We sell toys under our own brand and own no factory. A contract maker will build this one, on a line we may move later. It must go together by hand without special skill, be testable before it is closed, and use bought parts that are in general supply.

Children from about three years want a small companion that fits a coat pocket. We need a pocket talking toy robot. It repeats what a child says, talks, sings, lights its eyes and dances across a table, turning as it goes. It need not reverse in a straight line. Our character has a round head with headphones and dark goggles, and two arms that stay where the child puts them. A child must be able to switch it on and start a song without help. Parents change the cell.

It lives indoors, gets dropped, and has its arms pulled and its wheels forced by hand. It must meet EN 71-1 and IEC 62115.

| Need | Target or limit |
|---|---|
| Yearly volume | 300,000 |
| Size, arms folded in | at most 75 wide, 60 deep, 95 mm high |
| Mass with cell | at most 80 g |
| Supply | one replaceable AAA cell, 1.5 V (IEC R03, at most 10.5 x 44.5 mm) |
| Average draw in mixed play | 0.35 W |
| Play on one alkaline cell | 2.5 h |
| Speed on a smooth table, new cell | at least 100 mm/s |
| Slope it can start up | 4% |
| Slope it stands on without tipping | 10 degrees |
| Drop on a hard floor | 850 mm |
| Pull on an arm, body held | 90 N for 10 s |
| Cell access | only with a tool; the fastener stays with its cover |
| Cell put in backwards | no current flows |

The designer's answer:

All sizes are in mm. The floor is z = 0, the face looks to -y, and the shells meet at y = 0.

**1. What a child does to it**

Three cases size the structure:
- The 90 N pull on an arm.
- The 850 mm drop: 0.0645 kg x 9.81 x 0.85 = 0.54 J.
- One wheel twisted against the other. I take 12.5 N at the tread of a 24 mm wheel, which is 0.15 N m.

The motor's own loads are far smaller.

**2. The cell sets the body**

- Lying across, a 44.5 cell is longer than the body's inside, 2 x (23.3 - 1.4) = 43.8.
- Lying front to back, it needs 44.5 + 3.2 for the spring + 1.0 for contacts = 48.7. The inside depth is about 47.
- So it stands upright in the back, in a bay from z 20.2 to 68.7, with the drive below and the boards in front.

The spring is compressed from 7.0 to 3.2 and presses with about 0.76 N/mm x 3.8 = 2.9 N. Two shoulders beside the plus contact leave a gap of 4.2 at the cell's middle. The cell's pip (3.8 at most) passes, and its flat end (4.3 at least) should not, so a reversed cell stays off. The margin is only 0.1.

**3. One motor, three gear stages**

Two motors would steer directly, but two 15 long cans and two gear trains don't fit end to end in a chassis 32.7 wide. Current is the other reason. Cell, leads and contacts have about 0.55 ohm, and the fuse 0.1 (see 9). One motor starting brings the draw to 0.5 A, and a nearly spent cell that rests at 1.1 V then gives 0.78 V. Two would bring it to 0.9 A and 0.5 V, below the 0.7 V that the voice circuit's converter needs.

An M20 motor (10 x 8 x 15) gives 0.1 mN m at 8,000 rpm.
- A worm is compact. At perhaps 35% efficiency it would leave 0.1 x 64 x 0.35 = 2.2 mN m, and it would lock when a child pushes the robot.
- Two spur stages of 8:1 need an 80-tooth wheel of 24 pitch diameter, as large as the tyre.
- Three stages of 10:40 teeth, module 0.3, give 64:1 with wheels of 12.5.

| Wheel axle | Value |
|---|---|
| Needed to start on a 5% slope | about 3.7 mN m (estimate) |
| Tyres slip at | about 4 mN m (estimate) |
| Motor and gears, lasting | 0.1 x 64 x 0.7 = 4.5 mN m |
| Wheel held, supply sagging to 1.11 V | 0.4 x 1.11/1.5 x 64 x 0.7 = 13 mN m |
| Tooth force then, at the output gear | 13 / 6 = 2.2 N |
| Tooth stress, form factor 0.25 | 2.2 / (1.5 x 0.3 x 0.25) = 20 MPa |

The steel axle runs in greased plain bearings, formed half in the chassis and half in its lid.

**4. Turning without a second motor**

One wheel is pressed on the axle. The other runs free and is driven by a one-way clutch. Forward, both wheels pull. In reverse only the fixed wheel does, so the robot swings round.

A sprung pawl would need a tiny spring that can be left out on the line. Here a solid pawl slides across the axle in a ring with five teeth. Opposite each tooth is a gap, so each ramp pushes the pawl's far end into engagement.

**5. Standing up and keeping its wheels**

The axle lies at y -8, ahead of the weight, and two rounded skids at y 18 carry the rear. A third wheel would need its own axle and room, and a skid is part of the chassis moulding. The chassis clears the floor by 3.6.

The wheel covers reach 1.3 into their hubs, and the fenders stand 0.7 outside them. A cover can't leave its hub, and no wheel can come off.

**6. Arms that hold a pose**

Each shoulder turns on a flange trapped between the shells. Pinched plastic would relax and go slack, so an O-ring 6 x 1.5, squeezed from 1.5 to 1.25, gives the friction: about 17 mN m, or 17 / 26 = 0.65 N at the fingertip. Each arm also swings out by 75 degrees on a 2 mm steel pin, gripped by three flats in its eye. These flats are pinched plastic too: their lasting grip must be worked out, or a rubber ring added.

Under 90 N at the elbow, with the arm folded in and pulled along its length:
- The shoulder's 6 mm neck sees 90 x 7.25 = 650 N mm. Divided by 21.2 mm³ this is 31 MPa, against about 40 for ABS.
- The arm bears on its inner stop, which raises the pin's load to about 160 N. The eye's two walls carry 160 / (2 x 1.3 x 3.4) = 18 MPa.

This suits a 10 s pull, not a lasting one. With the arm swung out and pulled against its outer stop, the elbow lies 12.8 from the neck: 90 x 12.8 / 21.2 = 54 MPa, which is too much for ABS. The shoulders are therefore moulded in PA6 with 30% glass, which bears about 100 MPa even when damp, at the cost of a duller pink. But a crosswise pull at the hand, 26 from the neck, gives 110 MPa, and the neck's 0.3 fillets raise all these stresses. Both must grow. The pull must be tested with the arm in both positions, in closed shells.

**7. A headset that works**

The headphones carry the controls, so no extra buttons break up the character. Each ear is a button on a 1.6 N switch, and a slider in the headband cuts all power. Ribs behind the ear switches take a hard push off their solder joints.

The visor is dark polycarbonate moulded round the blue eye diffuser. Separate eye windows would leave eight arc-shaped gaps for dirt.

**8. Speech from a 20 mm speaker**

If the front and back of the cone share the body's air, the low tones cancel. A closed chamber therefore leads from the cone to the chest slots. The microphone opens into the same chamber, so the robot records and plays in turn.

**9. Wires**

The main board stands in the chest and the eye board in the head. Fourteen thin leads end in four plugs with 2, 3, 4 and 6 pins, so none fits the wrong socket. No lead crosses a moving joint. Loops in the cell and motor leads let those groups stand off while they are plugged in.

Without a fuse, a short on the boards could draw 1.5 / 0.55 = 2.7 A and heat the cell and its leads in a child's hand. The main board therefore has a 1 A chip fuse behind the cell plug; at about 0.1 ohm it still leaves the converter 1.1 - 0.5 x 0.65 = 0.78 V on a nearly spent cell. A short then draws 1.5 / 0.65 = 2.3 A, but only 1.1 / 0.65 = 1.7 A on a nearly spent cell, while such a fuse is sure to blow only from about 2 A. It needs a lower rating that still carries 0.5 A, then tests with new and used cells.

**Making**

- **Body, headset, arms, chassis, hubs:** injection-moulded ABS, except the shoulders, which are PA6 with 30% glass (see 6). At a 20 s cycle, one cavity makes 300,000 in about 1,700 h. Most walls are 1.1 to 1.4 and general draft is 0.75 degrees. The shells' curves are centred 0.6 past the seam, which gives them draft there.
- **Visor and diffuser:** PC.
- **Gears and clutch:** motor pinion, output gear and pawl carrier in acetal; compound gears and pawl in PA6. Unlike plastics meet at the first and last mesh. The middle mesh is PA6 on PA6 and relies on grease.
- **Tyres and microphone sleeve:** TPE.
- **Axle and arm pins:** headed from wire; the axle is hardened.
- **Contacts:** stamped steel plates and a coiled spring, nickel plated.
- **Bought:** motor, speaker, microphone, switches, plugs, fuse, gear pins, O-rings and 14 tapping screws.

**Assembly and service**

1. Lay motor, two gears and axle in the chassis, grease them, and screw on the lid. Fit wheels, greased clutch and covers.
2. Put the O-rings on the shoulders and pin the arms. Fit the contacts in the back shell, bend their tags, solder on their leads and glue in the ribbon.
3. Lay the front shell face down. Glue in the speaker carrier, then screw on the main board.
4. Fit rim and visor from outside, then light baffle and eye board from inside.
5. Lay in ears, slider, headband, arms and drive. Plug in and test.
6. Close the back shell with five 2 x 8 screws. Fit cell and door.

Parents undo one screw, which stays in the door. A ribbon lifts the cell out.

**Check against the brief**

| Target | Verdict |
|---|---|
| 300,000 a year | moulding met: 600,000 x 20 s = 3,300 h a year for pieces used twice; assembly time must be worked out |
| Size | met: about 66 x 50 x 86, of 75 x 60 x 95 allowed; under 54 deep with one arm forward and one back |
| 80 g | met: 53 + 11.5 = 64.5 g |
| One AAA cell | met: bay 10.9 wide, 48.5 long with contacts |
| 0.35 W, 2.5 h | to be tested; 0.35 x 2.5 / 1.2 V = 0.73 Ah, to be set against the cell's capacity at 0.3 A |
| 100 mm/s | met by calculation: 101 rpm x 75.4 / 60 = 127 mm/s |
| Start up 4% | to be tested; the margin to tyre slip is small; softer tyres if it fails |
| Stand on 10 degrees | to be tested; estimate 13 |
| 850 mm drop | to be tested |
| 90 N for 10 s | open: the neck sees 31 MPa folded in, 54 swung out and 110 if pulled at the hand, against about 100 for its glass-filled PA6; enlarge it, then test in both positions |
| Tool for the cell, screw kept | met: a crosshead screw; its 1.7 thread can't drop through the door's 1.4 hole |
| Reversed cell | to be tested; the gap is only 0.1 narrower than the smallest flat end; narrow it if moulding tolerance takes that up |
| EN 71-1, IEC 62115 | to be tested |
| Hand assembly, tested open | open: it can be tested in step 5, but soldering takes skill; suppliers must solder 12 of the 14 leads, and the contacts' two (step 2) need push-on ends |
| Parts in general supply | open: the waisted door screw is special; find a stock type |
| Child starts it alone | not shown; fix the slider's force, then try it with children |
| Talks, sings, lights its eyes | not shown; chips and LEDs aren't in the model yet |

**Trade-offs**

- It can't back up straight.
- The clutch needs its grease for the pawl to slide up the ramps.
- Not accepted: the pawl is at its strength limit when a child twists the wheels with 0.15 N m. Its nose, 1.2 x 1.3, must be enlarged, then tested.

design.py (build123d, millimetres) builds the pieces and their assembly, and ends with product, the parts list, where each made piece names the folder of its shop programs. Its other words: bodies: what moves as one, the first standing still; joins: how the copies of a body hold; joints: a tree, each at 0 in the pose drawn; holds_by: the pair that keeps a setting, or hand, or load; flexible: thin and springy; stops: copies that meet at the end of a range; couples: gears, screws, belts and cables; followers: pushed along until they touch; rolls: how it runs on the floor; springs: their two ends; cables: drawn only; order: each copy with the way it comes from, and how far; show: about six seconds of the product at work; set: formed after fitting; along: threaded on before the wire is fixed; pushed: stays until it is moved on; bends: pressed aside as the other moves; in_place: wound, tied or threaded where it sits; yearly: how many are made in a year; spec: the ratings, loads, sizes and flows of such a product; turn: leaves its place by turning; drives: what moves each axis. Part 1 of 3:

FILE: design.py
"""Pocket talking robot: two moulded shells, a headset, posable arms and a one-motor wheel drive on one AAA cell."""
import functools
import math

from build123d import *


# ---- Mouldings and screws
WALL = 1.4  # shells and door
THIN = 1.1  # hidden mouldings
RIB = 1.0
DRAFT = 0.75  # degrees
PILOT_DRAFT = -0.6  # pilot holes narrow toward their floor
PLAY = 0.05  # between mouldings that are fitted together
SLIP, RUN = 0.1, 0.08  # on the diameter: a peg in its hole, a shaft in its greased bearing
LEAD = 0.25  # lead-in of bores and spigots
ON_KNURL = 0.99  # a pressed bore is 1% under its shaft; a rolled knurl keeps the shaft's mean size, and its crests cut their own grooves
CROWN = 0.6  # each half's curves are centred this far past the seam, which gives its draft
FRONT, BACK = -1, 1
SIDES = (1, -1)
BIG = dict(d=2.0, length=8, head=3.8, high=1.66, boss=4.0, pilot=1.6, clear=2.2)  # tapping screw 2 x 8
SMALL = dict(d=1.7, length=5, head=3.2, high=1.41, boss=3.6, pilot=1.35, clear=1.9)  # tapping screw 1.7 x 5
# The door's screw cuts its thread once through the door, which then keeps it. Its waist lets it float 3.5, and 3.4 of thread lie in the shell
CAPTIVE = dict(SMALL, length=8, waist=(1.2, 4.6), clear=1.4)
VISOR_PILOT = 1.45  # 0.85 d in polycarbonate
TIP_ROOM = 0.8  # pilot hole beyond a screw's tip
WELL_D = 4.3  # passes a PH0 driver

# ---- Skin
HEAD_R, HEAD_RISE, HEAD_Z = 23.7, 21.9, 62.3
# z, half width, depth and fullness in front, depth and fullness behind
TORSO = [(7.0, 22.3, 23.9, 5.6, 23.0, 3.0), (11.5, 22.7, 24.7, 5.0, 24.2, 3.0), (16.0, 23.0, 25.0, 3.9, 24.8, 3.0),
         (20.5, 23.2, 25.0, 3.0, 25.0, 2.9), (25.0, 23.3, 24.5, 2.5, 24.8, 2.7), (29.5, 23.0, 23.8, 2.3, 24.3, 2.5),
         (34.0, 22.3, 22.6, 2.25, 23.4, 2.4), (38.0, 21.2, 21.0, 2.3, 22.4, 2.3), (42.0, 20.2, 18.6, 2.25, 21.2, 2.2),
         (45.5, 18.5, 15.8, 2.1, 19.9, 2.1), (49.0, 15.5, 12.0, 2.0, 18.3, 2.0), (52.0, 12.0, 8.5, 2.0, 16.5, 2.0)]
FENDER_X, FENDER_OUT, FENDER_R, FENDER_Z, FENDER_FULL = 13.0, 13.0, 20.6, 11.0, 3.0
FENDER_NOSE = 3.6  # the fenders run on straight in front of the seam, over the wheels
SKIRT_Z, BELLY_Z, BELLY_HALF = 12.9, 10.1, 16.6  # lower edges at the seam
SKIRT_SLOPE, SKIRT_RISE = 2.1, 3.5  # degrees, away from the seam and outward
SHOULDER_X, SHOULDER_Z = 21.7, 39.6
BARREL_R, BARREL_ROOT = 6.3, (12.0, 9.0)  # radius at the shoulder face; x and radius deep in the torso
BIB = [(0, -24.6, 26.0), (7.1, -23.9, 26.5), (14.4, -20.3, 28.3), (17.6, -16.6, 30.4), (19.1, -12.9, 33.8), (18.8, -10.4, 38.5), (18.0, -7.5, 43.3), (17.0, -2.0, 50.0)]
BIB_PROUD, BIB_BEVEL = 0.4, 1.0  # its lower edge rises this much for each mm forward
SLOTS = [(44.1, 9.0), (41.5, 6.1), (38.7, 9.2)]  # z, length
SLOT_H = 1.25
HEART = ["XX XX", "XXXXX", "XXXXX", " XXX ", " XXX "]
HEART_Z, HEART_PITCH, DIMPLE_D, DIMPLE_DEEP = 35.0, (1.95, 1.58), 1.2, 0.4
LIP_H = 0.8  # stepped seam

# ---- Face: half outlines from the brow round to the nose
RIM_LINE = [(0, 76.4), (7.0, 75.8), (13.2, 73.9), (18.6, 69.8), (21.2, 62.8), (19.7, 55.9), (14.7, 50.9), (8.0, 49.5), (0, 49.8)]
VISOR_LINE = [(0, 74.2), (6.2, 73.7), (11.4, 72.4), (16.8, 69.0), (19.4, 62.9), (17.9, 56.4), (13.1, 52.1), (8.0, 51.7), (4.0, 52.8), (1.6, 54.1), (0, 54.6)]
FACE_APEX = 8.0  # the conical seats of rim and visor point here, on the head's y axis
RIM_PROUD, VISOR_PROUD, VISOR_SUNK = 0.8, 0.45, 1.05
EYE_X, EYE_Z, EYE_RX, EYE_RZ, EYE_BAND, EYE_GAP = 9.4, 62.7, 5.15, 5.55, 1.3, 1.3
EYES = [(s * EYE_X, EYE_Z) for s in SIDES]
DIFFUSER_R = 6.6
VISOR_BOSSES, VISOR_BOSS_Y = [(0, 71.0), (0, 57.3)], -15.0
BAFFLE_Y = -8.7  # its front face
BAFFLE_LINE = [(9.2, 47.9), (9.2, 50.8), (13.5, 51.2), (16.8, 58.0), (16.8, 64.0), (12.0, 76.0), (9.6, 77.3)]
BAFFLE_RIBS = [(9.2, 78.5, 5.0), (9.1, 47.4, 3.6)]  # x, z, height
TUBE_R, LED_WINDOW = 5.5, 5.0

# ---- Headset
EAR_AT, EAR_TILT = (21.5, 72.35), 19.0  # middle of the cup's face; degrees above level
CUP_R, CUP_DEEP, CUP_FLARE, CUP_WALL = 7.8, 5.2, 23.0, 1.2
CUP_LAND = 0.7  # a straight rim that takes the gate, clear of the seat
CUP_RIM = CUP_R + (CUP_DEEP - CUP_LAND) * math.tan(math.radians(CUP_FLARE))
BUTTON_R, BUTTON_PROUD, BUTTON_FLANGE, BUTTON_TRAVEL = 4.0, 1.4, 4.8, 0.25
STEM_D, STEM_DEEP, EAR_WALL = 2.0, 6.6, 5.6  # the wall backs the cup
ANVIL_T, ANVIL_L, ANVIL_Y, ANVIL_GAP = 1.3, 7.2, -1.5, 0.1  # a rib behind each ear switch takes a hard push off its solder
BUTTON_FLOAT = 0.3  # spare travel at either end, so that the switch always clicks and always lets go
BUTTON_SEAT, BUTTON_FOOT = -RIB - BUTTON_FLOAT, BUTTON_TRAVEL + BUTTON_FLOAT - EAR_WALL
BAND_R, BAND_Z, BAND_T, BAND_HALF, BAND_SPAN, BAND_END = 25.3, 59.7, 1.6, 4.5, 41.0, 4.2
LUG_AT, LUG_D, LUG_T, SPIGOT_D = (6.3, 79.7), 6.1, 1.6, 4.0  # the crown screw closes the head through a spigot in the headband's lug
LUG_Y = LUG_T / 2 + PLAY
SLIDER_TILT, SLIDER_Y, SLIDER_TOP, KNOB = 15.3, -1.3, 27.0, (2.1, 3.0)
SLIDER_PLATE, SLIDER_PLATE_R, FORK_R, FORK_T, FORK_PLAY, SLIDER_TRAVEL = (7.6, 5.4), 23.35, 18.9, 1.5, 0.24, 2.2
SLIDER_SPARE = 0.4  # at each end of the slot, so that the switch always goes home
RAIL_TOP = math.sqrt((SLIDER_PLATE_R - RIB) ** 2 - (SLIDER_PLATE[0] / 2) ** 2) - SLIP  # the slider's rails, from the headband's centre
RAIL_REACH = SLIDER_PLATE[0] / 2 + SLIDER_TRAVEL / 2 + SLIDER_SPARE
# A hook holds the headband's long end down: the back shell's rail slides into it. Front and back face; toe; play beside and under the rail
HOOK_Y, HOOK_TOE, HOOK_PLAY, HOOK_LEAD = (1.6, 4.4), 1.2, (0.25, 0.15), 0.3
STRAP_EYES, STRAP_D = [(-1.9, 79.2), (1.9, 79.2)], 2.0

# ---- Arms: x as on the robot's +x side, z along the upper arm
ARM_LEAN, ELBOW_BEND, ARM_OUT = 30.0, 30.0, 75.0
SHOULDER_R, SHOULDER_TIP, SHOULDER_ROUND = 4.9, 29.2, 4.7
JOURNAL_D, JOURNAL_L, NECK_D, FLANGE_D, FLANGE_T = 8.0, 1.25, 6.0, 9.0, 1.3
SOCKET_WALL, NECK_CORE = 2.5, (2.6, 3.6)  # the shell round journal and neck; the neck's hollow: diameter, depth
RING_CORD, RING_GAP, RING_LEAD = 1.5, 1.25, (0.35, 0.9)  # O-ring 6 x 1.5, 50 Shore A, greased and squeezed 17%: 17 mN m; a ramp at the seam lets it in
PIN_X, PIN_D, PIN_L, PIN_POINT = 24.1, 2.0, 9.9, 0.2
TONGUE_T, EYE_R, HEEL_Z, SLOT_DRAFT = 3.4, 2.35, 2.4, 0.5
EYE_GRIP = 0.04  # three flats in the eye each press this far on the pin: 8 mN m
BICEPS_X, BICEPS_Z, BICEPS_T = 24.8, 5.0, 4.7  # above the shoulder the arm is as thick as its elbow
UPPER_ARM = [(28.8, 4.4), (30.0, 8.5), (24.3, 8.5), (24.3, 4.4)]
ELBOW_Z, ELBOW_R, ELBOW_X = 8.5, 2.5, (24.3, 31.1)
ARM_SEAM = 26.6  # the arm's faces draw both ways from here
FOREARM_X, FOREARM_MID, FOREARM_HALF, FOREARM_FULL = 25.1, 7.8, (5.2, 7.0), 3.0
FOREARM_RIM = (25.7, -4.0)  # its open side: x in the middle, degrees turned to the back
FOREARM_ROWS = [(ARM_SEAM, 0, 0), (28.2, 0.25, 0.05), (29.6, 0.85, 0.3), (30.8, 1.75, 1.0), (31.5, 2.7, 2.1)]  # x, how far width and length are drawn in
ARM_PADS = [(9.9, 5.6, 2.4, 32.8), (5.7, 3.4, 2.9, 32.3)]  # middle along the forearm, length at the foot and at the top, top
PAD_W = (4.8, 3.2)
FINGER = [(29.4, 12.6, 0), (29.5, 17.5, 2.4), (26.5, 18.9, 1.0), (25.2, 17.0, 0.7), (26.3, 15.6, 1.0), (26.3, 12.6, 0)]  # x, along the forearm, radius
FINGER_W, FINGERS = 1.9, [(-2.6, -0.5), (0, 0), (2.6, -0.5)]  # across the hand, set back

# ---- Wheels: z runs outward from the hub's inner face
AXLE_Y, WHEEL_R, HUB_X = -8.0, 12.0, 16.55  # the axle lies well ahead of the weight
AXLE_D, AXLE_END_D, AXLE_L = 2.0, 1.5, 44.8
TYRE_Z, TYRE_W, SEAT_R, BEAD = 2.15, 2.9, 9.0, (0.9, 0.6)  # bead on the rim: width, height
TYRE_STRETCH = 0.2  # on the radius
HUB_BOSS_R, HUB_NOSE_R, HUB_CORE_R, HUB_L, HUB_FLOOR = 5.8, 8.0, 2.1, 4.25, 1.45
COVER_R, COVER_H, COVER_SEAT_R, COVER_SEAT_Z = 10.1, 3.0, 6.8, 2.85
COVER_EDGE = 0.7  # a land in place of a feather edge
COVER_GRIP, COVER_RIB = 0.08, (3.3, 4.2)  # the spigot's press on the diameter; radii of the rib that keeps the pawl in
COVER_BEAD, COVER_BEAD_DEEP = (0.12, 0.6), 0.7  # a bead on the spigot clicks into the hub: height, width, and how far in
CARRIER_Z = HUB_FLOOR + 0.15  # the pawl's carrier stops on the axle's shoulder here, and the drive hub on the other one
# The pawl slides across the axle in a ring with an odd number of teeth: each ramp pushes its far end into a gap, so it needs no spring
RATCHET_TEETH, RATCHET_R, RATCHET_DEEP, RATCHET_LAND, RATCHET_RAMP = 5, 6.2, 0.9, 2.0, 24.0  # land and ramp in degrees; the ramp is an arc that rises evenly
PAWL_TIP, PAWL_NOSE, PAWL_H, PAWL_BODY = 5.6, 1.2, 1.3, [(4.5, 0.6), (3.4, 3.05)]
PAWL_CARRIER, PAWL_TRAVEL = (4.6, 3.3), 1.1  # length and width over the flats
PAWL_TURN = math.degrees(math.asin(PAWL_NOSE / 2 / (RATCHET_R - RATCHET_DEEP))) + 0.3  # its nose lies at a tooth's face

# ---- Chassis and gear train
CHASSIS_HALF, CHASSIS_Y, CHASSIS_Z, CHASSIS_LEAN = 16.35, (AXLE_Y - 7.8, 20.7), (3.6, WHEEL_R), 1.5
CHASSIS_NOSE_R, CHASSIS_TAIL = 5.5, 3.7
CHANNEL_Z, CHANNEL_HALF = 6.85, (7.1, 9.3)  # at its roof and at its mouth
SKID_AT, SKID_D = (11.6, 18.0), 4.2
TONGUE_HALF, TONGUE_L, CLAMP_X, CLAMP_H = 9.2, 1.4, (5.5, 8.0), 4.5  # the lid's edges lie in the shells
MODULE, PINION_TEETH, WHEEL_TEETH, SHIFT, BACKLASH = 0.3, 10, 40, 0.35, 0.04
PINION_TOOTH, WHEEL_TOOTH = (1.0, 1.4), (1.15, 1.25)  # addendum, dedendum: the contact ratio is 1.45, and 1.25 with all play taken up
CENTRES = MODULE * (PINION_TEETH + WHEEL_TEETH) / 2
WHEEL_TIP = MODULE * (WHEEL_TEETH / 2 - SHIFT + WHEEL_TOOTH[0])
RATIO = WHEEL_TEETH / PINION_TEETH
SHAFT_Z = WHEEL_R  # all four shafts lie in the joint between chassis and lid
SECOND_Y, FIRST_Y, MOTOR_Y = (AXLE_Y + k * CENTRES for k in (1, 2, 3))
GEAR_W, PINION_W, OUTPUT_W, END_PLAY = 1.1, 2.2, 1.5, 0.15
WHEEL_PLAY = END_PLAY + WHEEL_TIP * math.tan(math.radians(DRAFT))  # a wall beside a wheel stands back by its draft, so that the end play is left at the wheel's rim
GATE_WELL, GATE_WELL_DEEP = (2.4, 4.4), 0.45
FIRST_X, WHEEL_GAP = 9.5, 0.7  # inner face of the first wheel; room from each wheel to the next
SECOND_X, OUTPUT_X = (FIRST_X + k * (GEAR_W + WHEEL_GAP) for k in (1, 2))
COLLAR_X, COLLAR_D, COLLAR_L, PINION_PRESS = 7.9, 3.4, 1.0, 0.03  # the motor pinion's collar takes its gate
BULKHEAD_X, BEARING_X = (7.0, 8.1), OUTPUT_X + OUTPUT_W + WHEEL_PLAY
GEAR_PIN_D, GEAR_PIN_L, GEAR_PIN_X = 1.0, 8.0, 7.5  # ISO 2338
MOTOR_D, MOTOR_FLATS, MOTOR_L, MOTOR_BOSS, MOTOR_SHAFT, MOTOR_TABS = 10.0, 8.0, 15.0, (4.0, 0.7), (1.0, 4.0), 3.2  # size M20
MOTOR_X = BULKHEAD_X[0] - PLAY
MOTOR_STOP = MOTOR_X - MOTOR_L - 0.25  # the rib behind the can
CRADLES = (-4.5, 4.0)
LID_SCREWS, LID_PEGS, LID_PAD, PEG_D = [(-11.5, -2.2), (2.6, -2.2)], [(-12.2, 3.0), (14.2, 15.6)], 0.5, 1.8
WIRE_PORT_X, WIRE_PORT = -11.4, (3.0, 5.4)  # behind the motor's tabs; its plug passes through

# ---- Cell bay for IEC R03 (AAA), 10.5 x 44.5 at most, with its door and the shell's screws
CELL_D, CELL_L, CELL_Y = 10.3, 44.3, 10.5
BAY_HALF, BAY_FLOOR, BAY_Z = 5.45, 5.25, 20.2
CONTACT_T, CONTACT_W, CONTACT_H, TAG, TAG_HOLE = 0.5, 4.0, 7.7, (3.0, 4.6), 1.5
RAMP_BEND, RAMP_L, RAMP_ROOM = 30.0, 1.8, 1.1  # the plate's end is bent back into a groove in the bay's end, and leads the cell's pip in
TAG_BEND, TAG_R, TAG_ROOT = 45.0, 0.5, THIN + PLAY  # each tag is bent over behind the bay's floor
TAG_ARC, RAMP_ARC = (math.radians(bend) * (TAG_R + CONTACT_T / 2) for bend in (TAG_BEND, RAMP_BEND))
GUARD_H, GUARD_TOP, GUARD_MOUTH = 0.6, 14.0, 3.5  # the pip of R03 is 0.8 high at least and 3.8 wide at most; its flat end is 4.3 wide at least
SPRING_D, SPRING_WIRE, SPRING_COILS, SPRING_L, SPRING_FREE = 4.0, 0.35, 4, 3.2, 7.0
CELL_Z = BAY_Z + CONTACT_T + SPRING_L
BAY_TOP = CELL_Z + CELL_L + CONTACT_T
RIBBON_Z, RIBBON_W, RIBBON_T, RIBBON_SLOT, RIBBON_FOLD = 62.0, 5.0, 0.1, (4.2, 5.2), (17.0, 18.5)  # it runs under the plus end and lifts it out
DOOR_HALF, DOOR_Z, DOOR_ROUND, LEDGE = 7.5, (16.2, 76.4), 3.0, 1.1
DOOR_SCREW_Z, DOOR_BOSS_Y, DOOR_CUP_D = 72.6, 16.4, 5.4
DOOR_TAB_X, DOOR_TAB, DOOR_TAB_Y, DOOR_TAB_ROOT, DOOR_RIBS = 2.4, (3.6, 1.4), (21.9, 23.25), 1.2, (30.0, 56.0)
DOOR_WINDOW = DOOR_TAB_X + DOOR_TAB[0] / 2 + 0.3, DOOR_TAB_Y[0] - 2  # half width and floor of the room in which the tabs swing
SHELL_SCREWS = [(s * x, z) for x, z in ((11.5, 48.3), (16.6, 27.9)) for s in SIDES]
SHELL_BOSSES = [*((at, 0) for at in SHELL_SCREWS), (LUG_AT, LUG_Y)]  # place, and y of the well's underside
SCREW_SEAT = 1.3

# ---- Electronics
BOARD_T = 1.0
MAIN_BOARD, MAIN_Y, MAIN_Z = (28.0, 25.0), -6.0, 33.0  # size, front face, middle
MAIN_SCREWS = [(s * 11.0, 37.0) for s in SIDES]
CARRIER_Y, SPEAKER_Z, MIC_AT = -11.7, 28.3, (2.5, 43.8)
DUCT_R, DUCT_HALF, DUCT_TOP, DUCT_WALL = 9.4, 5.3, 45.3, 0.9  # a closed chamber leads from the speaker's cone to the chest's slots, and rings at 2.7 kHz
SPEAKER_D, SPEAKER_H, SPEAKER_RIM, SPEAKER_RIM_H, SPEAKER_TRAY, SPEAKER_FLOOR, SPEAKER_CUP, SPEAKER_VENT = 20, 4, 1.6, 0.5, 2, 14.6, 10, 1.6
MIC_D, MIC_H, MIC_FELT, MIC_PORT, MIC_PITCH, MIC_PAD = 6, 2.7, 4.4, 0.8, 2.2, 1.3
SLEEVE_D, SLEEVE_LIP, SOUND_D = 7.6, 0.8, 1.9
EYE_BOARD_Y = -5.0  # its front face
EYE_BOARD_LINE = [(12.5, 50.6), (16.3, 58.0), (16.3, 63.5), (11.5, 77.4)]
EYE_SCREWS, EYE_RESTS = [(-9.4, 53.4), (5.6, 74.4)], [(9.4, 53.4)]
TACT_W, TACT_AXIS, TACT_FACE, TACT_BACK, TACT_TIP, TACT_BUTTON = 6.0, 4.0, 2.6, -1.0, 3.85, 3.5
TACT_PINS, TACT_LEGS = [(0, s * 2.25) for s in SIDES], [(-2.5, s * 3.5) for s in SIDES]
SWITCH_L, SWITCH_W, SWITCH_H, SWITCH_LEVER, SWITCH_TRAVEL, SWITCH_PITCH, SWITCH_R = 8.5, 3.7, 3.5, (2.0, 1.5, 4.0), 2.0, 2.5, 16.3
WIRE_D, WIRE_HOLE, WIRE_BEND = 0.7, 0.8, 2.2
# Keyed sockets on the main board, JST SH, 1 mm pitch, 1 A: place, turn, and the lead on each pin. No two have the same number of pins.
SOCKETS = {"Cell": ((-10.9, 23.7), 270, ["CELL+", "CELL-"]), "Motor": ((-10.9, 30.1), 270, ["M+", None, "M-"]),
           "Sound": ((10.9, 29.6), 90, ["MIC+", "MIC-", "SPK-", "SPK+"]), "Eye": ((0, 42.4), 0, ["EAR_R", "EAR_L", "EYES", "GND", "VBAT", "CELL+"])}
SOCKET_PITCH, SOCKET_W, SOCKET_H, SOCKET_SET, PLUG_H, PLUG_NOSE = 1.0, 2.9, 4.25, 0.45, 6.3, (1.9, 3.0)
FUSE, FUSE_AT = (3.2, 1.6, 0.6), (-6.0, 23.7)  # size 1206, beside the cell's socket
EYE_PADS = {net: (5.5 - 2 * k, 52.6) for k, net in enumerate(SOCKETS["Eye"][2])}

LOW = (Align.CENTER, Align.CENTER, Align.MIN)
HIGH = (Align.CENTER, Align.CENTER, Align.MAX)
CUT, KEEP = Mode.SUBTRACT, Mode.INTERSECT
FAR = 40.0  # clear of the skin


# ---------------------------------------------------------------- Shapes used throughout
def lean(length, angle=DRAFT):
    return abs(length) * math.tan(math.radians(angle))


def polar(r, angle):
    return r * math.cos(math.radians(angle)), r * math.sin(math.radians(angle))


def upright(y):
    """Sketch plane at y, with x across and z up; it faces forward."""
    return Plane.XZ.offset(-y)


def block(xs, ys, zs):
    (x0, x1), (y0, y1), (z0, z1) = sorted(xs), sorted(ys), sorted(zs)
    return Solid.make_box(x1 - x0, y1 - y0, z1 - z0, Plane(origin=(x0, y0, z0)))


def rod(start, end, d, draft=0.0):
    """A round boss or hole, d across at its start, that grows by the draft angle."""
    way = Vector(end) - Vector(start)
    base = Plane(origin=start, z_dir=way)
    return Solid.make_cone(d / 2, d / 2 + lean(way.length, draft), way.length, base) if draft else Solid.make_cylinder(d / 2, way.length, base)


def post(at, y0, y1, d, draft=DRAFT):
    return rod((at[0], y0, at[1]), (at[0], y1, at[1]), d, draft)


def pillar(at, z0, z1, d, draft=DRAFT):
    return rod((*at, z0), (*at, z1), d, draft)


def flared(plane, xs, ys, length, draft=DRAFT):
    """A rectangle on the plane, drawn out along its normal and growing by the draft angle."""
    (x0, x1), (y0, y1) = sorted(xs), sorted(ys)
    ends = [Wire.make_polygon([plane.from_local_coords((x, y, z)) for x, y in ((x0 - g, y0 - g), (x1 + g, y0 - g), (x1 + g, y1 + g), (x0 - g, y1 + g))])
            for z, g in ((0, 0), (length, lean(length, draft)))]
    return Solid.make_loft(ends, ruled=True)


def oval(a, b, full, angles):
    """Points on an oval with half axes a and b; full is 2 for an ellipse and more for a squarer one."""
    rays = [polar(1, t) for t in angles]
    return [(a * c / r, b * s / r) for c, s in rays for r in [(abs(c) ** full + abs(s) ** full) ** (1 / full)]]


def both_sides(half):
    return half + [(-x, z) for x, z in reversed(half) if x]


def pilot(screw, grip):
    """Depth of the pilot hole for a screw that passes through grip."""
    return screw["length"] - grip + TIP_ROOM


# ---------------------------------------------------------------- Skin: each body lies `inset` under the outer surface
@functools.cache
def head(inset):
    with BuildPart() as dome:
        with BuildSketch(Plane.YZ):
            with Locations((CROWN, HEAD_Z)):
                Ellipse(HEAD_R - inset, HEAD_RISE - inset)
                Rectangle(FAR, 2 * FAR, align=(Align.MIN, Align.CENTER), mode=KEEP)
        revolve(axis=Axis((0, CROWN, 0), (0, 0, 1)))
        split(bisect_by=Plane.XZ)
    return dome.part


@functools.cache
def torso(side, inset):
    rows = [(z, w, *(row[:2] if side == FRONT else row[2:])) for z, w, *row in TORSO]
    sections = []
    for k, (z, w, d, full) in enumerate(rows):
        below, above = rows[max(k - 1, 0)], rows[min(k + 1, len(rows) - 1)]
        w, d = (size - inset * math.hypot(1, (above[i] - below[i]) / (above[0] - below[0])) for i, size in ((1, w), (2, d)))
        points = [Vector(x * (1 - lean(y) / w), CROWN - y, z) for x, y in oval(w, d + CROWN, full, range(0, 181, 15))]
        step = (points[1] - points[0]).length
        curve = Edge.make_spline(points, [Vector(-lean(1), s, 0) * step for s in (-1, 1)], parameters=list(range(len(points))), scale=False)
        sections.append(Wire([curve, Edge.make_line(points[-1], points[0])]))
    with BuildPart() as trunk:
        add(Solid.make_loft(sections))
        split(bisect_by=Plane.XZ)
    return trunk.part


def fender(inset):
    """The front half of one fender's dome."""
    with BuildPart() as dome:
        with BuildSketch(Plane.XY.offset(FENDER_Z)):
            with BuildLine():
                arch = [(FENDER_X + x, CROWN + r) for x, r in oval(FENDER_OUT - inset, FENDER_R - inset, FENDER_FULL, range(0, 91, 15))]
                Spline(*arch, tangents=[(-lean(1), 1), (-1, 0)])
                Polyline(arch[-1], (FENDER_X - 1, arch[-1][1]), (FENDER_X - 1, CROWN), arch[0])
            make_face()
        revolve(axis=Axis((0, CROWN, FENDER_Z), (1, 0, 0)))
        split(bisect_by=Plane.XZ)
    return dome.part


@functools.cache
def bulges(side, inset):
    """Fenders and shoulder barrels."""
    with BuildPart() as bulge:
        with BuildSketch(Plane.XY.offset(SHOULDER_Z)) as barrel:
            face, (root_x, root_r) = SHOULDER_X - inset, BARREL_ROOT
            Polygon((root_x, CROWN), (face, CROWN), (face - lean(BARREL_R, 1.5), CROWN + BARREL_R - inset), (root_x, CROWN + root_r - inset), align=None)
            fillet(barrel.vertices().sort_by(Axis.Y)[-2], max(0.9 - inset, 0.3))
        revolve(axis=Axis((0, CROWN, SHOULDER_Z), (1, 0, 0)))
        split(bisect_by=Plane.XZ)
        if side == FRONT:
            nose = fender(inset + lean(FENDER_NOSE)).moved(Pos(0, -FENDER_NOSE))
            loft([dome.faces().filter_by(Plane.XZ)[0] for dome in (fender(inset), nose)], ruled=True)
            add(nose)
        else:
            add(fender(inset))
        mirror(about=Plane.YZ)
    return bulge.part


@functools.cache
def skin(side, inset, whole=True):
    """One half of head and torso, with fenders and shoulders if whole."""
    with BuildPart() as half:
        add(torso(side, inset))
        add(head(inset))
        if whole:
            add(bulges(side, inset))
    return half.part if side == FRONT else half.part.mirror(Plane.XZ)


def seam(inset):
    """The outline at the seam, as a face."""
    return skin(FRONT, inset).faces().filter_by(Plane.XZ).sort_by(SortBy.AREA)[-1]


def seam_step(outer, inner, height):
    """A strip along the seam between two insets, standing backward."""
    above_skirt = Plane.XY.offset(SKIRT_Z - 2)
    return [Solid.extrude(strip, (0, height, 0)).transform_geometry(Matrix()) for strip in seam(outer).split(above_skirt).cut(seam(inner)).faces()]


def underside(side):
    """The room under the belly and the fenders' skirts."""
    ends = []
    for y in (-side * 2, side * FAR):
        up = side * y * lean(1, SKIRT_SLOPE)
        half = [(FAR, -FAR), (FAR, SKIRT_Z + up + lean(FAR - BELLY_HALF, SKIRT_RISE)), (BELLY_HALF - up, SKIRT_Z + up), (BELLY_HALF - up - 0.3, BELLY_Z + up)]
        ends.append(Wire.make_polygon([(x, y, z) for x, z in both_sides(half)]))
    return Solid.make_loft(ends, ruled=True)


def face_cone(line, grow=0.0):
    """The conical seat through an outline on the face."""
    apex, rays = Vector(0, FACE_APEX, HEAD_Z), []
    for x, z in both_sides(line):
        y = CROWN - math.sqrt((HEAD_R + VISOR_PROUD) ** 2 * (1 - ((z - HEAD_Z) / (HEAD_RISE + VISOR_PROUD)) ** 2) - x * x)
        out = Vector(x, 0, z - HEAD_Z)
        rays.append((out + out.normalized() * grow) / (FACE_APEX - y) + Vector(0, -1, 0))
    return Solid.make_loft([Wire([Edge.make_spline([apex + ray * reach for ray in rays], periodic=True)]) for reach in (FACE_APEX + 4, FAR)], ruled=True)


def ear_plane(side):
    """On the cup's face: z points out of the ear, y backward."""
    c, s = polar(1, EAR_TILT)
    return Plane(origin=(side * EAR_AT[0], 0, EAR_AT[1]), x_dir=(s, 0, -side * c), z_dir=(side * c, 0, s))


def slider_plane():
    """At the headband's centre: z points out through the slot, x along the slider's travel."""
    c, s = polar(1, SLIDER_TILT)
    return Plane(origin=(0, 0, BAND_Z), x_dir=(c, 0, s), z_dir=(-s, 0, c))


def slider_rail(side):
    """A ledge under one edge of the slider's plate, which keeps a hard push off the switch, and two ribs that guide that edge."""
    crown, guide = slider_plane(), SLIDER_PLATE[0] / 2 - SLIDER_TRAVEL / 2
    edge = Plane(origin=crown.from_local_coords((0, SLIDER_Y + side * (SLIDER_PLATE[1] / 2 + SLIP), RAIL_TOP)), x_dir=crown.x_dir * -side, z_dir=(0, side, 0))
    with BuildPart() as rail:
        add(flared(edge.offset(-RIB), (-RAIL_REACH, RAIL_REACH), (-THIN, 0), FAR / 3))
        add([flared(edge, (s * (guide - RIB), s * guide), (-THIN / 2, SLIDER_PLATE_R - RAIL_TOP), FAR / 3) for s in SIDES])
        add(skin(side, WALL / 2), mode=KEEP)
    return rail.part


def ear_seat(side, grow=PLAY, deep=CUP_DEEP + PLAY):
    place = ear_plane(side)
    return rod(place.from_local_coords((0, 0, 2)), place.from_local_coords((0, 0, -deep)), 2 * (CUP_R - lean(2, CUP_FLARE) + grow), CUP_FLARE)


def band_gap(grow):
    """The gap in the crown that the headband fills."""
    with BuildPart() as gap:
        with BuildSketch(upright(0)):
            with Locations((0, BAND_Z)):
                Polygon((0, 0), polar(FAR, 90 - BAND_SPAN), polar(FAR, 90 + BAND_SPAN), align=None)
                Circle(BAND_R - BAND_T - 1.3 - grow, mode=CUT)
        extrude(amount=BAND_HALF + grow, both=True)
    return gap.part


def seam_openings(grow=0.0):
    """Ear seats, stepped shoulder bores and the headband's gap: half of each lies in either shell."""
    bores = [rod((s * (SHOULDER_X - deep - grow), 0, SHOULDER_Z), (s * (SHOULDER_X + 2), 0, SHOULDER_Z), d + 0.2 + 2 * grow)
             for s in SIDES for d, deep in ((NECK_D, SOCKET_WALL + 1), (JOURNAL_D, JOURNAL_L + SLIP))]
    return [*bores, *(ear_seat(s, PLAY + grow) for s in SIDES), band_gap(SLIP + grow)]


def shoulder_sockets(side):
    """Walls behind the shoulder faces, which bear the necks and the friction rings."""
    return [flared(upright(0), (s * (SHOULDER_X - SOCKET_WALL), s * (SHOULDER_X - WALL / 4)), (SHOULDER_Z - BARREL_R, SHOULDER_Z + BARREL_R), -side * FAR / 4, 0.5) for s in SIDES]


def ring_ramps():
    """The sockets' edges at the seam are bevelled, so that they ride up on the friction rings as the shells close."""
    face, (deep, long) = SHOULDER_X - SOCKET_WALL, RING_LEAD
    with BuildPart() as ramps:
        with BuildSketch(Plane.XY.offset(SHOULDER_Z)):
            Polygon((face - deep, -2 * long), (face + deep, 0), (face - deep, 2 * long), align=None)
            mirror(about=Plane.YZ)
        extrude(amount=FLANGE_D / 2 + 0.2, both=True)
    return ramps.part


def duct(grow, draft):
    """The speaker's front chamber, from its carrier forward."""
    return [post((0, SPEAKER_Z), CARRIER_Y, -FAR, 2 * (DUCT_R + grow), draft),
            flared(upright(CARRIER_Y), (-DUCT_HALF - grow, DUCT_HALF + grow), (SPEAKER_Z, DUCT_TOP + grow), FAR / 2, draft)]


def anvil(side):
    """The rib behind an ear switch, with a lead-in at its end."""
    switch, end = tact_plane(side), TACT_BACK - ANVIL_GAP
    sections = [Wire.make_polygon([switch.from_local_coords((x, s * (ANVIL_T / 2 + lean(y, 0.5)), TACT_AXIS + ANVIL_Y + y))
                                   for x, s in ((near, -1), (near, 1), (end - ANVIL_L - lean(y), 1), (end - ANVIL_L - lean(y), -1))])
                for y, near in ((0, end - 0.5), (RIB, end), (FAR / 1.5, end + lean(FAR / 1.5, 0.5)))]
    return Solid.make_loft(sections, ruled=True)


def shoulder_faces():
    reach = SHOULDER_R + 0.15
    return [block((s * (SHOULDER_X - 0.02), s * FAR), (-2 * reach, 2 * reach), (SHOULDER_Z - reach, SHOULDER_Z + reach)) for s in SIDES]


def chassis_grip(side):
    """The belly's floor, which lies under the lid's edge, four ribs that lie on it, two keys beside it, and the wheel wells' cheeks."""
    edge = upright(CHASSIS_Y[side == BACK] + side * 0.15)
    floor = flared(edge, (-BELLY_HALF - 1, BELLY_HALF + 1), (BELLY_Z - 1, SHAFT_Z - PLAY), -side * 14)
    ribs = [flared(edge, (s * x - RIB / 2, s * x + RIB / 2), (SHAFT_Z + THIN + PLAY, SHAFT_Z + THIN + CLAMP_H), -side * 14) for x in CLAMP_X for s in SIDES]
    webs = [flared(edge.offset(-side * (TONGUE_L + 0.3)), (s * x - RIB / 2, s * x + RIB / 2), (SHAFT_Z - 1, SHAFT_Z + THIN + 1), -side * 12) for x in CLAMP_X for s in SIDES]
    cheeks = [flared(edge, (s * (BELLY_HALF - 1.9), s * (BELLY_HALF - 0.1)), (BELLY_Z, SKIRT_Z + 2), -side * 14) for s in SIDES]
    keys = [flared(edge, (s * (TONGUE_HALF + SLIP), s * (TONGUE_HALF + SLIP + THIN)), (SHAFT_Z - 1, SHAFT_Z + THIN + 0.5), -side * 14) for s in SIDES]
    return [floor, *ribs, *webs, *keys, *cheeks]


def door_outline(grow):
    with BuildPart() as prism:
        with BuildSketch(upright(BAY_FLOOR + 3)):
            with Locations((0, sum(DOOR_Z) / 2)):
                RectangleRounded(2 * (DOOR_HALF + grow), DOOR_Z[1] - DOOR_Z[0] + 2 * grow, DOOR_ROUND + grow)
        extrude(amount=-FAR / 2)
    return prism.part


def bay(grow):
    return flared(upright(BAY_FLOOR - grow), (-BAY_HALF - grow, BAY_HALF + grow), (BAY_Z - grow, BAY_TOP + grow), -FAR / 1.5, 0.6)


def pip_guard(side):
    """A shoulder beside the plus contact. Only the cell's pip passes between the two, so a reversed cell stays off."""
    sections = []
    for y, x, lower in ((BAY_FLOOR - 0.2, 0, 0), (GUARD_TOP, 0.08, 0.08), (GUARD_TOP + GUARD_MOUTH, 0.5, GUARD_H + CONTACT_T + 0.2)):
        (x0, x1), (z0, z1) = (CONTACT_W / 2 + PLAY + x, BAY_HALF + THIN / 2), (BAY_TOP - CONTACT_T - GUARD_H + lower, BAY_TOP + THIN / 2)
        sections.append(Wire.make_polygon([(side * x0, y, z0), (side * x1, y, z0), (side * x1, y, z1), (side * x0, y, z1)]))
    return Solid.make_loft(sections, ruled=True)


def ramp_groove(grow=0.0):
    """A groove in the bay's upper end for the contact's ramp and the cell's pip; further out it opens into the door screw's cup."""
    half = CONTACT_W / 2 + 0.2 + grow
    return [flared(upright(y - grow), (-half, half), (BAY_TOP - RIB, BAY_TOP + deep + grow), -FAR / 3)
            for y, deep in ((BAY_FLOOR + CONTACT_H - 0.2, RAMP_ROOM), (DOOR_BOSS_Y, RAMP_ROOM + RIB))]


# ---------------------------------------------------------------- Shells
def make_front_shell():
    with BuildPart() as bib:  # raised breastplate
        with BuildSketch(upright(-1)):
            with BuildLine():
                half = [(x, z + BIB_BEVEL * (y + 1)) for x, y, z in BIB]
                edge = Spline(*[(-x, z) for x, z in reversed(half[1:])], *half)
                Line(edge @ 1, edge @ 0)
            make_face()
        extrude(amount=FAR, dir=Vector(0, -1, BIB_BEVEL).normalized())
        add(torso(FRONT, -BIB_PROUD), mode=KEEP)

    with BuildPart() as dimples:  # the heart
        with BuildSketch(upright(-FAR / 2)):
            with Locations(*[((i - 2) * HEART_PITCH[0], HEART_Z - j * HEART_PITCH[1]) for j, row in enumerate(HEART) for i, dot in enumerate(row) if dot == "X"]):
                Circle(DIMPLE_D / 2)
        extrude(amount=FAR / 4)
        add(torso(FRONT, DIMPLE_DEEP - BIB_PROUD + 0.05), mode=CUT)

    with BuildPart() as chamber:
        add(duct(DUCT_WALL, 1.25))
        add(duct(0, PILOT_DRAFT), mode=CUT)

    with BuildPart() as crown:  # the crown screw's boss
        add(post(LUG_AT, -LUG_Y, -FAR, BIG["boss"]))
        add(head(WALL / 2), mode=KEEP)

    main_boss_y = MAIN_Y - RIB
    with BuildPart() as pilots:  # every boss is cored down to the wall
        add([post(at, -y, -FAR, BIG["pilot"], PILOT_DRAFT) for at, y in SHELL_BOSSES])
        add([post(at, main_boss_y, -FAR, BIG["pilot"], PILOT_DRAFT) for at in MAIN_SCREWS])
        add(skin(FRONT, WALL), mode=KEEP)

    with BuildPart() as fittings:  # bosses and ribs
        add([post(at, 0, -FAR, BIG["boss"]) for at in SHELL_SCREWS])
        add([post(at, main_boss_y, -FAR, BIG["boss"]) for at in MAIN_SCREWS])
        add(shoulder_sockets(FRONT))
        add(chamber.part)
        add([flared(upright(BAFFLE_Y), (s * x - RIB / 2, s * x + RIB / 2), (z - h / 2, z + h / 2), FAR / 3) for x, z, h in BAFFLE_RIBS for s in SIDES])
        add(chassis_grip(FRONT))
        add(skin(FRONT, WALL / 2), mode=KEEP)

    with BuildPart() as shell:
        add(skin(FRONT, 0))
        add(bib.part)
        add(skin(FRONT, WALL), mode=CUT)
        add(fittings.part)
        add(seam_step(WALL / 2 + PLAY, WALL - PLAY, LIP_H))
        add([block((s * (SHOULDER_X - SOCKET_WALL - LEAD), s * FAR), (0, FAR), (SHOULDER_Z - BARREL_R - RIB, SHOULDER_Z + BARREL_R + RIB)) for s in SIDES], mode=CUT)  # no lip at the shoulders
        add(underside(FRONT), mode=CUT)
        add(seam_openings() + shoulder_faces(), mode=CUT)
        add(ring_ramps(), mode=CUT)
        add(crown.part)
        add(slider_rail(FRONT))
        add(face_cone(RIM_LINE, 0.02), mode=CUT)
        with BuildSketch(upright(CARRIER_Y - 1)):  # sound slots
            for z, length in SLOTS:
                with Locations((0, z)):
                    SlotOverall(length, SLOT_H)
        extrude(amount=FAR / 3, mode=CUT)
        add(dimples.part, mode=CUT)
        add(pilots.part, mode=CUT)
    return shell.part


def make_back_shell():
    with BuildPart() as ledge:  # the door's seat
        add(door_outline(LEDGE))
        add(skin(BACK, WALL + LEDGE, False), mode=CUT)

    with BuildPart() as fittings:
        add(ledge.part)
        add(bay(THIN))
        add([post(at, 0, FAR, WELL_D + 2 * RIB) for at in SHELL_SCREWS])
        add(post((0, DOOR_SCREW_Z), DOOR_BOSS_Y - pilot(CAPTIVE, THIN) - RIB, FAR, SMALL["boss"]))
        add(block((-RIB, RIB), (DOOR_BOSS_Y - pilot(CAPTIVE, THIN) - RIB + 0.2, DOOR_BOSS_Y), (BAY_TOP + THIN / 2, DOOR_SCREW_Z)))
        add(post((0, DOOR_SCREW_Z), DOOR_BOSS_Y - RIB, FAR, DOOR_CUP_D + 0.8 + 2 * RIB))
        add(flared(upright(BAY_FLOOR + CONTACT_H - 0.2 - RIB), (-CONTACT_W / 2 - THIN, CONTACT_W / 2 + THIN), (BAY_TOP + THIN / 2, BAY_TOP + RAMP_ROOM + RIB), -FAR / 3))
        add(shoulder_sockets(BACK) + [anvil(s) for s in SIDES])
        for s in SIDES:  # walls behind the ear cups
            ear = ear_plane(s)
            wall = Plane(origin=ear.from_local_coords((0, 0, -EAR_WALL - THIN / 2)), x_dir=ear.x_dir, z_dir=(0, 1, 0))
            add(flared(wall, (-s * FAR / 2.5, s * (CUP_R + 2.2)), (-THIN / 2, THIN / 2), FAR / 2))
        add(chassis_grip(BACK))
        add([flared(upright(AXLE_Y + WHEEL_R + 1), (s * (BELLY_HALF + 0.15), s * FAR), (SHAFT_Z, SKIRT_Z + 2.0), -FAR / 2) for s in SIDES])  # floors that close the wheel wells
        add(skin(BACK, WALL / 2), mode=KEEP)

    with BuildPart() as crown:  # the crown screw's well stays under the headband, and its spigot locks that in
        add(post(LUG_AT, LUG_Y, FAR, WELL_D + 2 * RIB))
        add(skin(BACK, WALL / 2, False), mode=KEEP)
        add([post(LUG_AT, LUG_Y, LEAD - LUG_Y, SPIGOT_D, 0), post(LUG_AT, LEAD - LUG_Y, -LUG_Y, SPIGOT_D, -35)])
        add(post((0, BAND_Z), 0, BAND_HALF + SLIP, 2 * FAR, 0) - post((0, BAND_Z), 0, FAR, 2 * (BAND_R - BAND_T - SLIP), 0), mode=CUT)

    with BuildPart() as recess:
        add(door_outline(0.12))
        add(door_outline(0.1).moved(Pos(0, 0, 0.25)))  # room to swing out
        add(skin(BACK, WALL + PLAY, False), mode=CUT)

    with BuildPart() as shell:
        add(skin(BACK, 0))
        add(skin(BACK, WALL), mode=CUT)
        add(fittings.part)
        add(seam_step(WALL / 2 - PLAY, WALL + 0.2, LIP_H + 0.1), mode=CUT)
        add(underside(BACK), mode=CUT)
        add(seam_openings() + shoulder_faces(), mode=CUT)
        add([rod(ear_plane(s).from_local_coords((0, 0, -CUP_DEEP + 1)), ear_plane(s).from_local_coords((0, 0, -CUP_DEEP - 3)), STEM_D + 2) for s in SIDES], mode=CUT)
        add(ring_ramps(), mode=CUT)
        add([slider_rail(BACK), crown.part])
        add(recess.part, mode=CUT)
        add(bay(0), mode=CUT)
        add(block((-DOOR_WINDOW[0], DOOR_WINDOW[0]), (DOOR_WINDOW[1], DOOR_TAB_Y[1] + 0.4), (DOOR_Z[0] - 2, BAY_Z + 0.2))
            .intersect(skin(BACK, WALL + 0.02, False)), mode=CUT)  # the door's tabs swing here
        add(ramp_groove(), mode=CUT)
        add(block(RIBBON_SLOT, (0, BAY_FLOOR + 0.5), (RIBBON_Z - RIBBON_W / 2 - 0.3, RIBBON_Z + RIBBON_W / 2 + 0.3)), mode=CUT)
        add([pip_guard(s) for s in SIDES])
        add([block((-TAG[0] / 2 - SLIP, TAG[0] / 2 + SLIP), (0, BAY_FLOOR + 0.5), (z, z + CONTACT_T + SLIP)) for z in (BAY_Z, BAY_TOP - CONTACT_T - SLIP)], mode=CUT)
        add([post(at, y + SCREW_SEAT, FAR, WELL_D) for at, y in SHELL_BOSSES], mode=CUT)
        add([post(at, -y, y + SCREW_SEAT, BIG["clear"], 0) for at, y in SHELL_BOSSES], mode=CUT)
        add(post((0, DOOR_SCREW_Z), DOOR_BOSS_Y, FAR, DOOR_CUP_D + 0.8), mode=CUT)
        add(post((0, DOOR_SCREW_Z), DOOR_BOSS_Y, DOOR_BOSS_Y - pilot(CAPTIVE, THIN), SMALL["pilot"], PILOT_DRAFT), mode=CUT)
        add(post((0, DOOR_SCREW_Z), DOOR_BOSS_Y + THIN - CAPTIVE["waist"][1], DOOR_BOSS_Y, SMALL["clear"], 1.5), mode=CUT)  # the thread lies free here once it is undone
        add([post(at, BAY_FLOOR + 2, FAR, STRAP_D) for at in STRAP_EYES], mode=CUT)
    return shell.part


def make_battery_door():
    with BuildPart() as fittings:  # screw cup and ribs that hold the cell
        add(post((0, DOOR_SCREW_Z), DOOR_BOSS_Y, FAR, DOOR_CUP_D))
        add([flared(upright(CELL_Y + CELL_D / 2 + 0.2), (-3, 3), (z - RIB / 2, z + RIB / 2), -FAR / 3) for z in DOOR_RIBS])
        add(skin(BACK, WALL / 2, False), mode=KEEP)
    with BuildPart() as door:
        add(door_outline(0))
        add(skin(BACK, 0, False), mode=KEEP)
        add(skin(BACK, WALL, False), mode=CUT)
        add(fittings.part)
        for s in SIDES:
            xs = (s * DOOR_TAB_X - DOOR_TAB[0] / 2, s * DOOR_TAB_X + DOOR_TAB[0] / 2)
            add(block(xs, DOOR_TAB_Y, (DOOR_Z[0] - DOOR_TAB[1], DOOR_Z[0] + DOOR_TAB_ROOT)))
            add(block(xs, (DOOR_TAB_Y[0], DOOR_TAB_Y[1] + WALL / 2), (DOOR_Z[0], DOOR_Z[0] + DOOR_TAB_ROOT)))
        add(post((0, DOOR_SCREW_Z), DOOR_BOSS_Y + THIN, FAR, SMALL["head"] + 0.4), mode=CUT)
        add(post((0, DOOR_SCREW_Z), DOOR_BOSS_Y, FAR, CAPTIVE["clear"], 0), mode=CUT)
    return door.part


# ---------------------------------------------------------------- Face
def eye_arcs():
    """Two rings of four arcs, drawn out along y."""
    with BuildPart() as arcs:
        with BuildSketch(upright(VISOR_BOSS_Y)):
            with Locations(*EYES):
                Ellipse(EYE_RX, EYE_RZ)
                Ellipse(EYE_RX - EYE_BAND, EYE_RZ - EYE_BAND, mode=CUT)
                Rectangle(2 * DIFFUSER_R, EYE_GAP, mode=CUT)
                Rectangle(EYE_GAP, 2 * DIFFUSER_R, mode=CUT)
        extrude(amount=FAR / 3)
    return arcs.part


def under_head(point):
    """How far a point lies under the head's surface."""
    return HEAD_R * (1 - math.hypot(point.X / HEAD_R, (point.Y - CROWN) / HEAD_R, (point.Z - HEAD_Z) / HEAD_RISE))


def make_visor_rim():
    with BuildPart() as rim:
        add(head(-RIM_PROUD))
        add(head(WALL), mode=CUT)
        add(face_cone(RIM_LINE), mode=KEEP)
        add(face_cone(VISOR_LINE, 0.02), mode=CUT)
        fillet([edge for edge in rim.edges() if abs(under_head(edge @ 0.5) + RIM_PROUD) < 0.1], 0.35)
    return rim.part

def visor_blank():
    """The visor before the eyes take their room in it."""
    with BuildPart() as bosses:
        add([post(at, VISOR_BOSS_Y, -FAR, SMALL["boss"]) for at in VISOR_BOSSES])
        add(head(VISOR_SUNK / 2), mode=KEEP)
    with BuildPart() as visor:
        add(head(-VISOR_PROUD))
        add(head(VISOR_SUNK), mode=CUT)
        add(face_cone(VISOR_LINE), mode=KEEP)
        add(bosses.part)
        add([post(at, VISOR_BOSS_Y, -FAR / 1.5, VISOR_PILOT, PILOT_DRAFT) & head(VISOR_SUNK - 0.1) for at in VISOR_BOSSES], mode=CUT)
    return visor.part


def make_visor():
    """It is moulded round the diffuser's arcs and fuses with them, so the face is one closed, polished surface."""
    with BuildPart() as visor:
        add(visor_blank())
        add(eye_arcs(), mode=CUT)
    return visor.part


def diffuser_outline(grow=0.0):
    with BuildPart() as prism:
        with BuildSketch(upright(BAFFLE_Y - 2)):
            with Locations(*EYES):
                Circle(DIFFUSER_R + grow)
            with Locations((0, EYE_Z + 1)):
                Rectangle(2 * EYE_X, 4 + 2 * grow)
        extrude(amount=FAR / 2)
    return prism.part


def make_eye_diffuser():
    with BuildPart() as arcs:
        add(eye_arcs())
        add(head(-VISOR_PROUD), mode=KEEP)
    with BuildPart() as diffuser:
        add(diffuser_outline())
        add(head(VISOR_SUNK), mode=KEEP)
        add(arcs.part)
        add(head(VISOR_SUNK + THIN), mode=CUT)
    return diffuser.part


def make_light_baffle():
    back = BAFFLE_Y + THIN
    with BuildPart() as tubes:
        add([post(at, -FAR / 1.5, back, 2 * (TUBE_R + 0.8)) for at in EYES])
        add(head(VISOR_SUNK + THIN + 0.02), mode=KEEP)
    with BuildPart() as baffle:
        with BuildSketch(upright(back)) as plate:
            Polygon(*both_sides(BAFFLE_LINE), align=None)
            fillet(plate.vertices(), 0.8)
        extrude(amount=THIN)
        add(tubes.part)
        add([post(at, VISOR_BOSS_Y - 0.8, back, WELL_D + 1.7) for at in VISOR_BOSSES])
        add([post(at, EYE_BOARD_Y, BAFFLE_Y, SMALL["boss"]) for at in EYE_SCREWS])
        add([post(at, EYE_BOARD_Y - pilot(SMALL, BOARD_T) - RIB, BAFFLE_Y, SMALL["boss"]) for at in EYE_SCREWS])
        add([post(at, EYE_BOARD_Y, back, 2) for at in EYE_RESTS])
        add([post(at, BAFFLE_Y, -FAR, 2 * (TUBE_R - 0.4)) for at in EYES], mode=CUT)
        add([post(at, BAFFLE_Y, back, LED_WINDOW, 0) for at in EYES], mode=CUT)
        add([post(at, VISOR_BOSS_Y + THIN, back, WELL_D - 0.2) for at in VISOR_BOSSES], mode=CUT)
        add([post(at, VISOR_BOSS_Y, -FAR / 2, SMALL["boss"] + 0.15, 5) for at in VISOR_BOSSES], mode=CUT)
        add([post(at, VISOR_BOSS_Y, back, SMALL["clear"], 0) for at in VISOR_BOSSES], mode=CUT)
        add([post(at, EYE_BOARD_Y, EYE_BOARD_Y - pilot(SMALL, BOARD_T), SMALL["pilot"], PILOT_DRAFT) for at in EYE_SCREWS], mode=CUT)
    return baffle.part


# ---------------------------------------------------------------- Headset
def hook_plane():
    """At the inner corner of the headband's hook: x runs along its toe, z up its stem."""
    crown = slider_plane()
    return Plane(origin=crown.from_local_coords((-RAIL_REACH - HOOK_PLAY[0], 0, RAIL_TOP - THIN - HOOK_PLAY[1])), x_dir=crown.x_dir, z_dir=crown.z_dir)


def hook_mouth():
    """The room for the rail in the headband's hook, with a lead-in at the back."""
    (front, back), far = HOOK_Y, BAND_R - RAIL_TOP
    rows = [(front - LEAD, 0), (back - HOOK_LEAD, lean(back - front, 0.5)), (back, HOOK_LEAD), (FAR / 2, HOOK_LEAD + lean(FAR / 2))]
    return Solid.make_loft([Wire.make_polygon([hook_plane().from_local_coords((x, y, z)) for x, z in ((-wider, -wider), (far, -wider), (far, far), (-wider, far))])
                            for y, wider in rows], ruled=True)


def make_headband():
    inner = BAND_R - BAND_T
    c, s = polar(1, 90 - BAND_SPAN)
    with BuildPart() as hook:
        add(flared(hook_plane().offset(-THIN), (-THIN, FAR / 4), HOOK_Y, FAR / 4, 0))
        toe = hook_plane().from_local_coords((HOOK_TOE, 0, 0))
        add(flared(Plane.XY.offset(BAND_Z + inner), (-FAR, toe.X), HOOK_Y, -FAR / 4, -DRAFT), mode=KEEP)
        add(post((0, BAND_Z), -FAR, FAR, 2 * inner + BAND_T, 0), mode=KEEP)
        add(hook_mouth(), mode=CUT)
    with BuildPart() as band:
        with BuildSketch(Plane(origin=(0, 0, BAND_Z), x_dir=(c, 0, s), z_dir=(-s, 0, c))) as section:
            with BuildLine():
                Polyline((BAND_R - 0.4, BAND_HALF), (inner, BAND_HALF), (inner, -BAND_HALF), (BAND_R - 0.4, -BAND_HALF))
                ThreePointArc((BAND_R - 0.4, -BAND_HALF), (BAND_R, 0), (BAND_R - 0.4, BAND_HALF))
            make_face()
            fillet(section.vertices().group_by(Axis.X)[-1], 0.5)
        revolve(axis=Axis((0, 0, BAND_Z), (0, -1, 0)), revolution_arc=2 * BAND_SPAN)
        for side in SIDES:
            add(ear_seat(side, 0.02, CUP_DEEP + 3), mode=CUT)
            split(bisect_by=ear_plane(side).offset(-BAND_END), keep=Keep.BOTTOM)  # a land in place of a feather edge
        foot = Plane(origin=(LUG_AT[0], 0, LUG_AT[1] - LUG_D / 2))  # lug for the crown screw's spigot
        add(flared(foot, (-LUG_D / 2, LUG_D / 2), (PLAY - LUG_T / 2, LUG_T / 2 - PLAY), FAR / 4) & post((0, BAND_Z), -FAR, FAR, 2 * inner + BAND_T, 0))
        add(post(LUG_AT, -LUG_T, LUG_T, SPIGOT_D + SLIP, 0), mode=CUT)
        add(hook.part)
        with BuildSketch(slider_plane().offset(BAND_R - BAND_T / 2)):
            with Locations((0, SLIDER_Y)):
                Rectangle(KNOB[0] + SLIDER_TRAVEL + 2 * SLIDER_SPARE, KNOB[1] + 0.3)
        extrude(amount=BAND_T, both=True, mode=CUT)
    return band.part


def make_ear_cup():
    wall = CUP_WALL / math.cos(math.radians(CUP_FLARE))
    bore = BUTTON_R + 0.12
    with BuildPart() as cup:
        with BuildSketch(Plane.XZ) as section:
            Polygon((bore, 0.25), (bore, -RIB), (CUP_R + lean(RIB + 0.1, CUP_FLARE) - wall, -RIB - 0.1), (CUP_RIM - wall, CUP_LAND - CUP_DEEP), (CUP_RIM - wall + PLAY, -CUP_DEEP),
                    (CUP_RIM, -CUP_DEEP), (CUP_RIM, CUP_LAND - CUP_DEEP), (CUP_R, 0), align=None)
            fillet(section.vertices().sort_by_distance((CUP_R, 0, 0))[0], 0.9)
            fillet(section.vertices().sort_by_distance((CUP_R - RIB, -RIB, 0))[0], 0.5)
        revolve(axis=Axis.Z)
    return cup.part


def make_ear_button():
    under, stop, bore = BUTTON_SEAT, BUTTON_FOOT, BUTTON_R - 0.95
    with BuildPart() as button:
        with BuildSketch(Plane.XZ):
            with BuildLine():
                TangentArc((0, BUTTON_PROUD), (BUTTON_R, 0.3), tangent=(1, 0))
                Polyline((BUTTON_R, 0.3), (BUTTON_R, under), (BUTTON_FLANGE - lean(stop - under), under), (BUTTON_FLANGE, stop), (BUTTON_FLANGE - RIB, stop),
                         (BUTTON_FLANGE - RIB - PLAY, under - RIB), (bore, under - RIB + 0.3), (bore - PLAY, -0.4), (STEM_D / 2 + lean(STEM_DEEP), 0),
                         (STEM_D / 2, -STEM_DEEP), (0, -STEM_DEEP), (0, BUTTON_PROUD))
            make_face()
        revolve(axis=Axis.Z)
    return button.part


def make_slider():
    under, lever = SLIDER_PLATE_R - RIB, SWITCH_LEVER[0]
    with BuildPart() as slider:
        with BuildSketch(Plane.XZ):
            with Locations((0, (under + SLIDER_TOP) / 2)):
                SlotOverall(SLIDER_TOP - under, KNOB[0], rotation=90)
            with Locations((0, FORK_R)):  # fork over the switch's lever
                Rectangle(lever + FORK_PLAY + 2 * FORK_T, under + RIB / 2 - FORK_R, align=(Align.CENTER, Align.MIN))
                Rectangle(lever + FORK_PLAY, under - FORK_R, align=(Align.CENTER, Align.MIN), mode=CUT)
        extrude(amount=KNOB[1] / 2, both=True)
        chamfer([edge for edge in slider.edges().filter_by(Axis.Z) if abs(abs(edge.center().X) - (lever + FORK_PLAY) / 2) < 0.01 and edge.center().Z < under], 0.6)  # they find the lever
        with BuildSketch(Plane.XZ):  # the plate covers the slot from below
            Circle(SLIDER_PLATE_R)
            Circle(under, mode=CUT)
            Rectangle(SLIDER_PLATE[0], FAR, align=(Align.CENTER, Align.MIN), mode=KEEP)
        extrude(amount=SLIDER_PLATE[1] / 2, both=True)
    return slider.part


# ---------------------------------------------------------------- Arms
def shoulder_slot(grow=0.0):
    """The arm's slot: its back is the inner stop and its sloping floor the outer one."""
    back, reach = PIN_X - EYE_R - PLAY, Vector(UPPER_ARM[0]) - Vector(PIN_X, 0)
    slope = math.degrees(math.atan2(reach.Y, reach.X) + math.asin(EYE_R / reach.length)) - ARM_OUT
    floor = lambda x: (x - PIN_X) * math.tan(math.radians(slope)) - (EYE_R + 0.02) / math.cos(math.radians(slope)) - grow
    with BuildPart() as slot:
        with BuildSketch(Plane.XZ):
            Polygon((back - grow, floor(back)), (SHOULDER_TIP + 1, floor(SHOULDER_TIP + 1)), (SHOULDER_TIP + 1, SHOULDER_R + 1), (back - grow, SHOULDER_R + 1), align=None)
        extrude(amount=TONGUE_T, both=True)
        half = TONGUE_T / 2 + PLAY + grow
        add(flared(Plane.XY.offset(-SHOULDER_R), (0, FAR), (-half, half), 3 * SHOULDER_R, SLOT_DRAFT), mode=KEEP)
    return slot.part
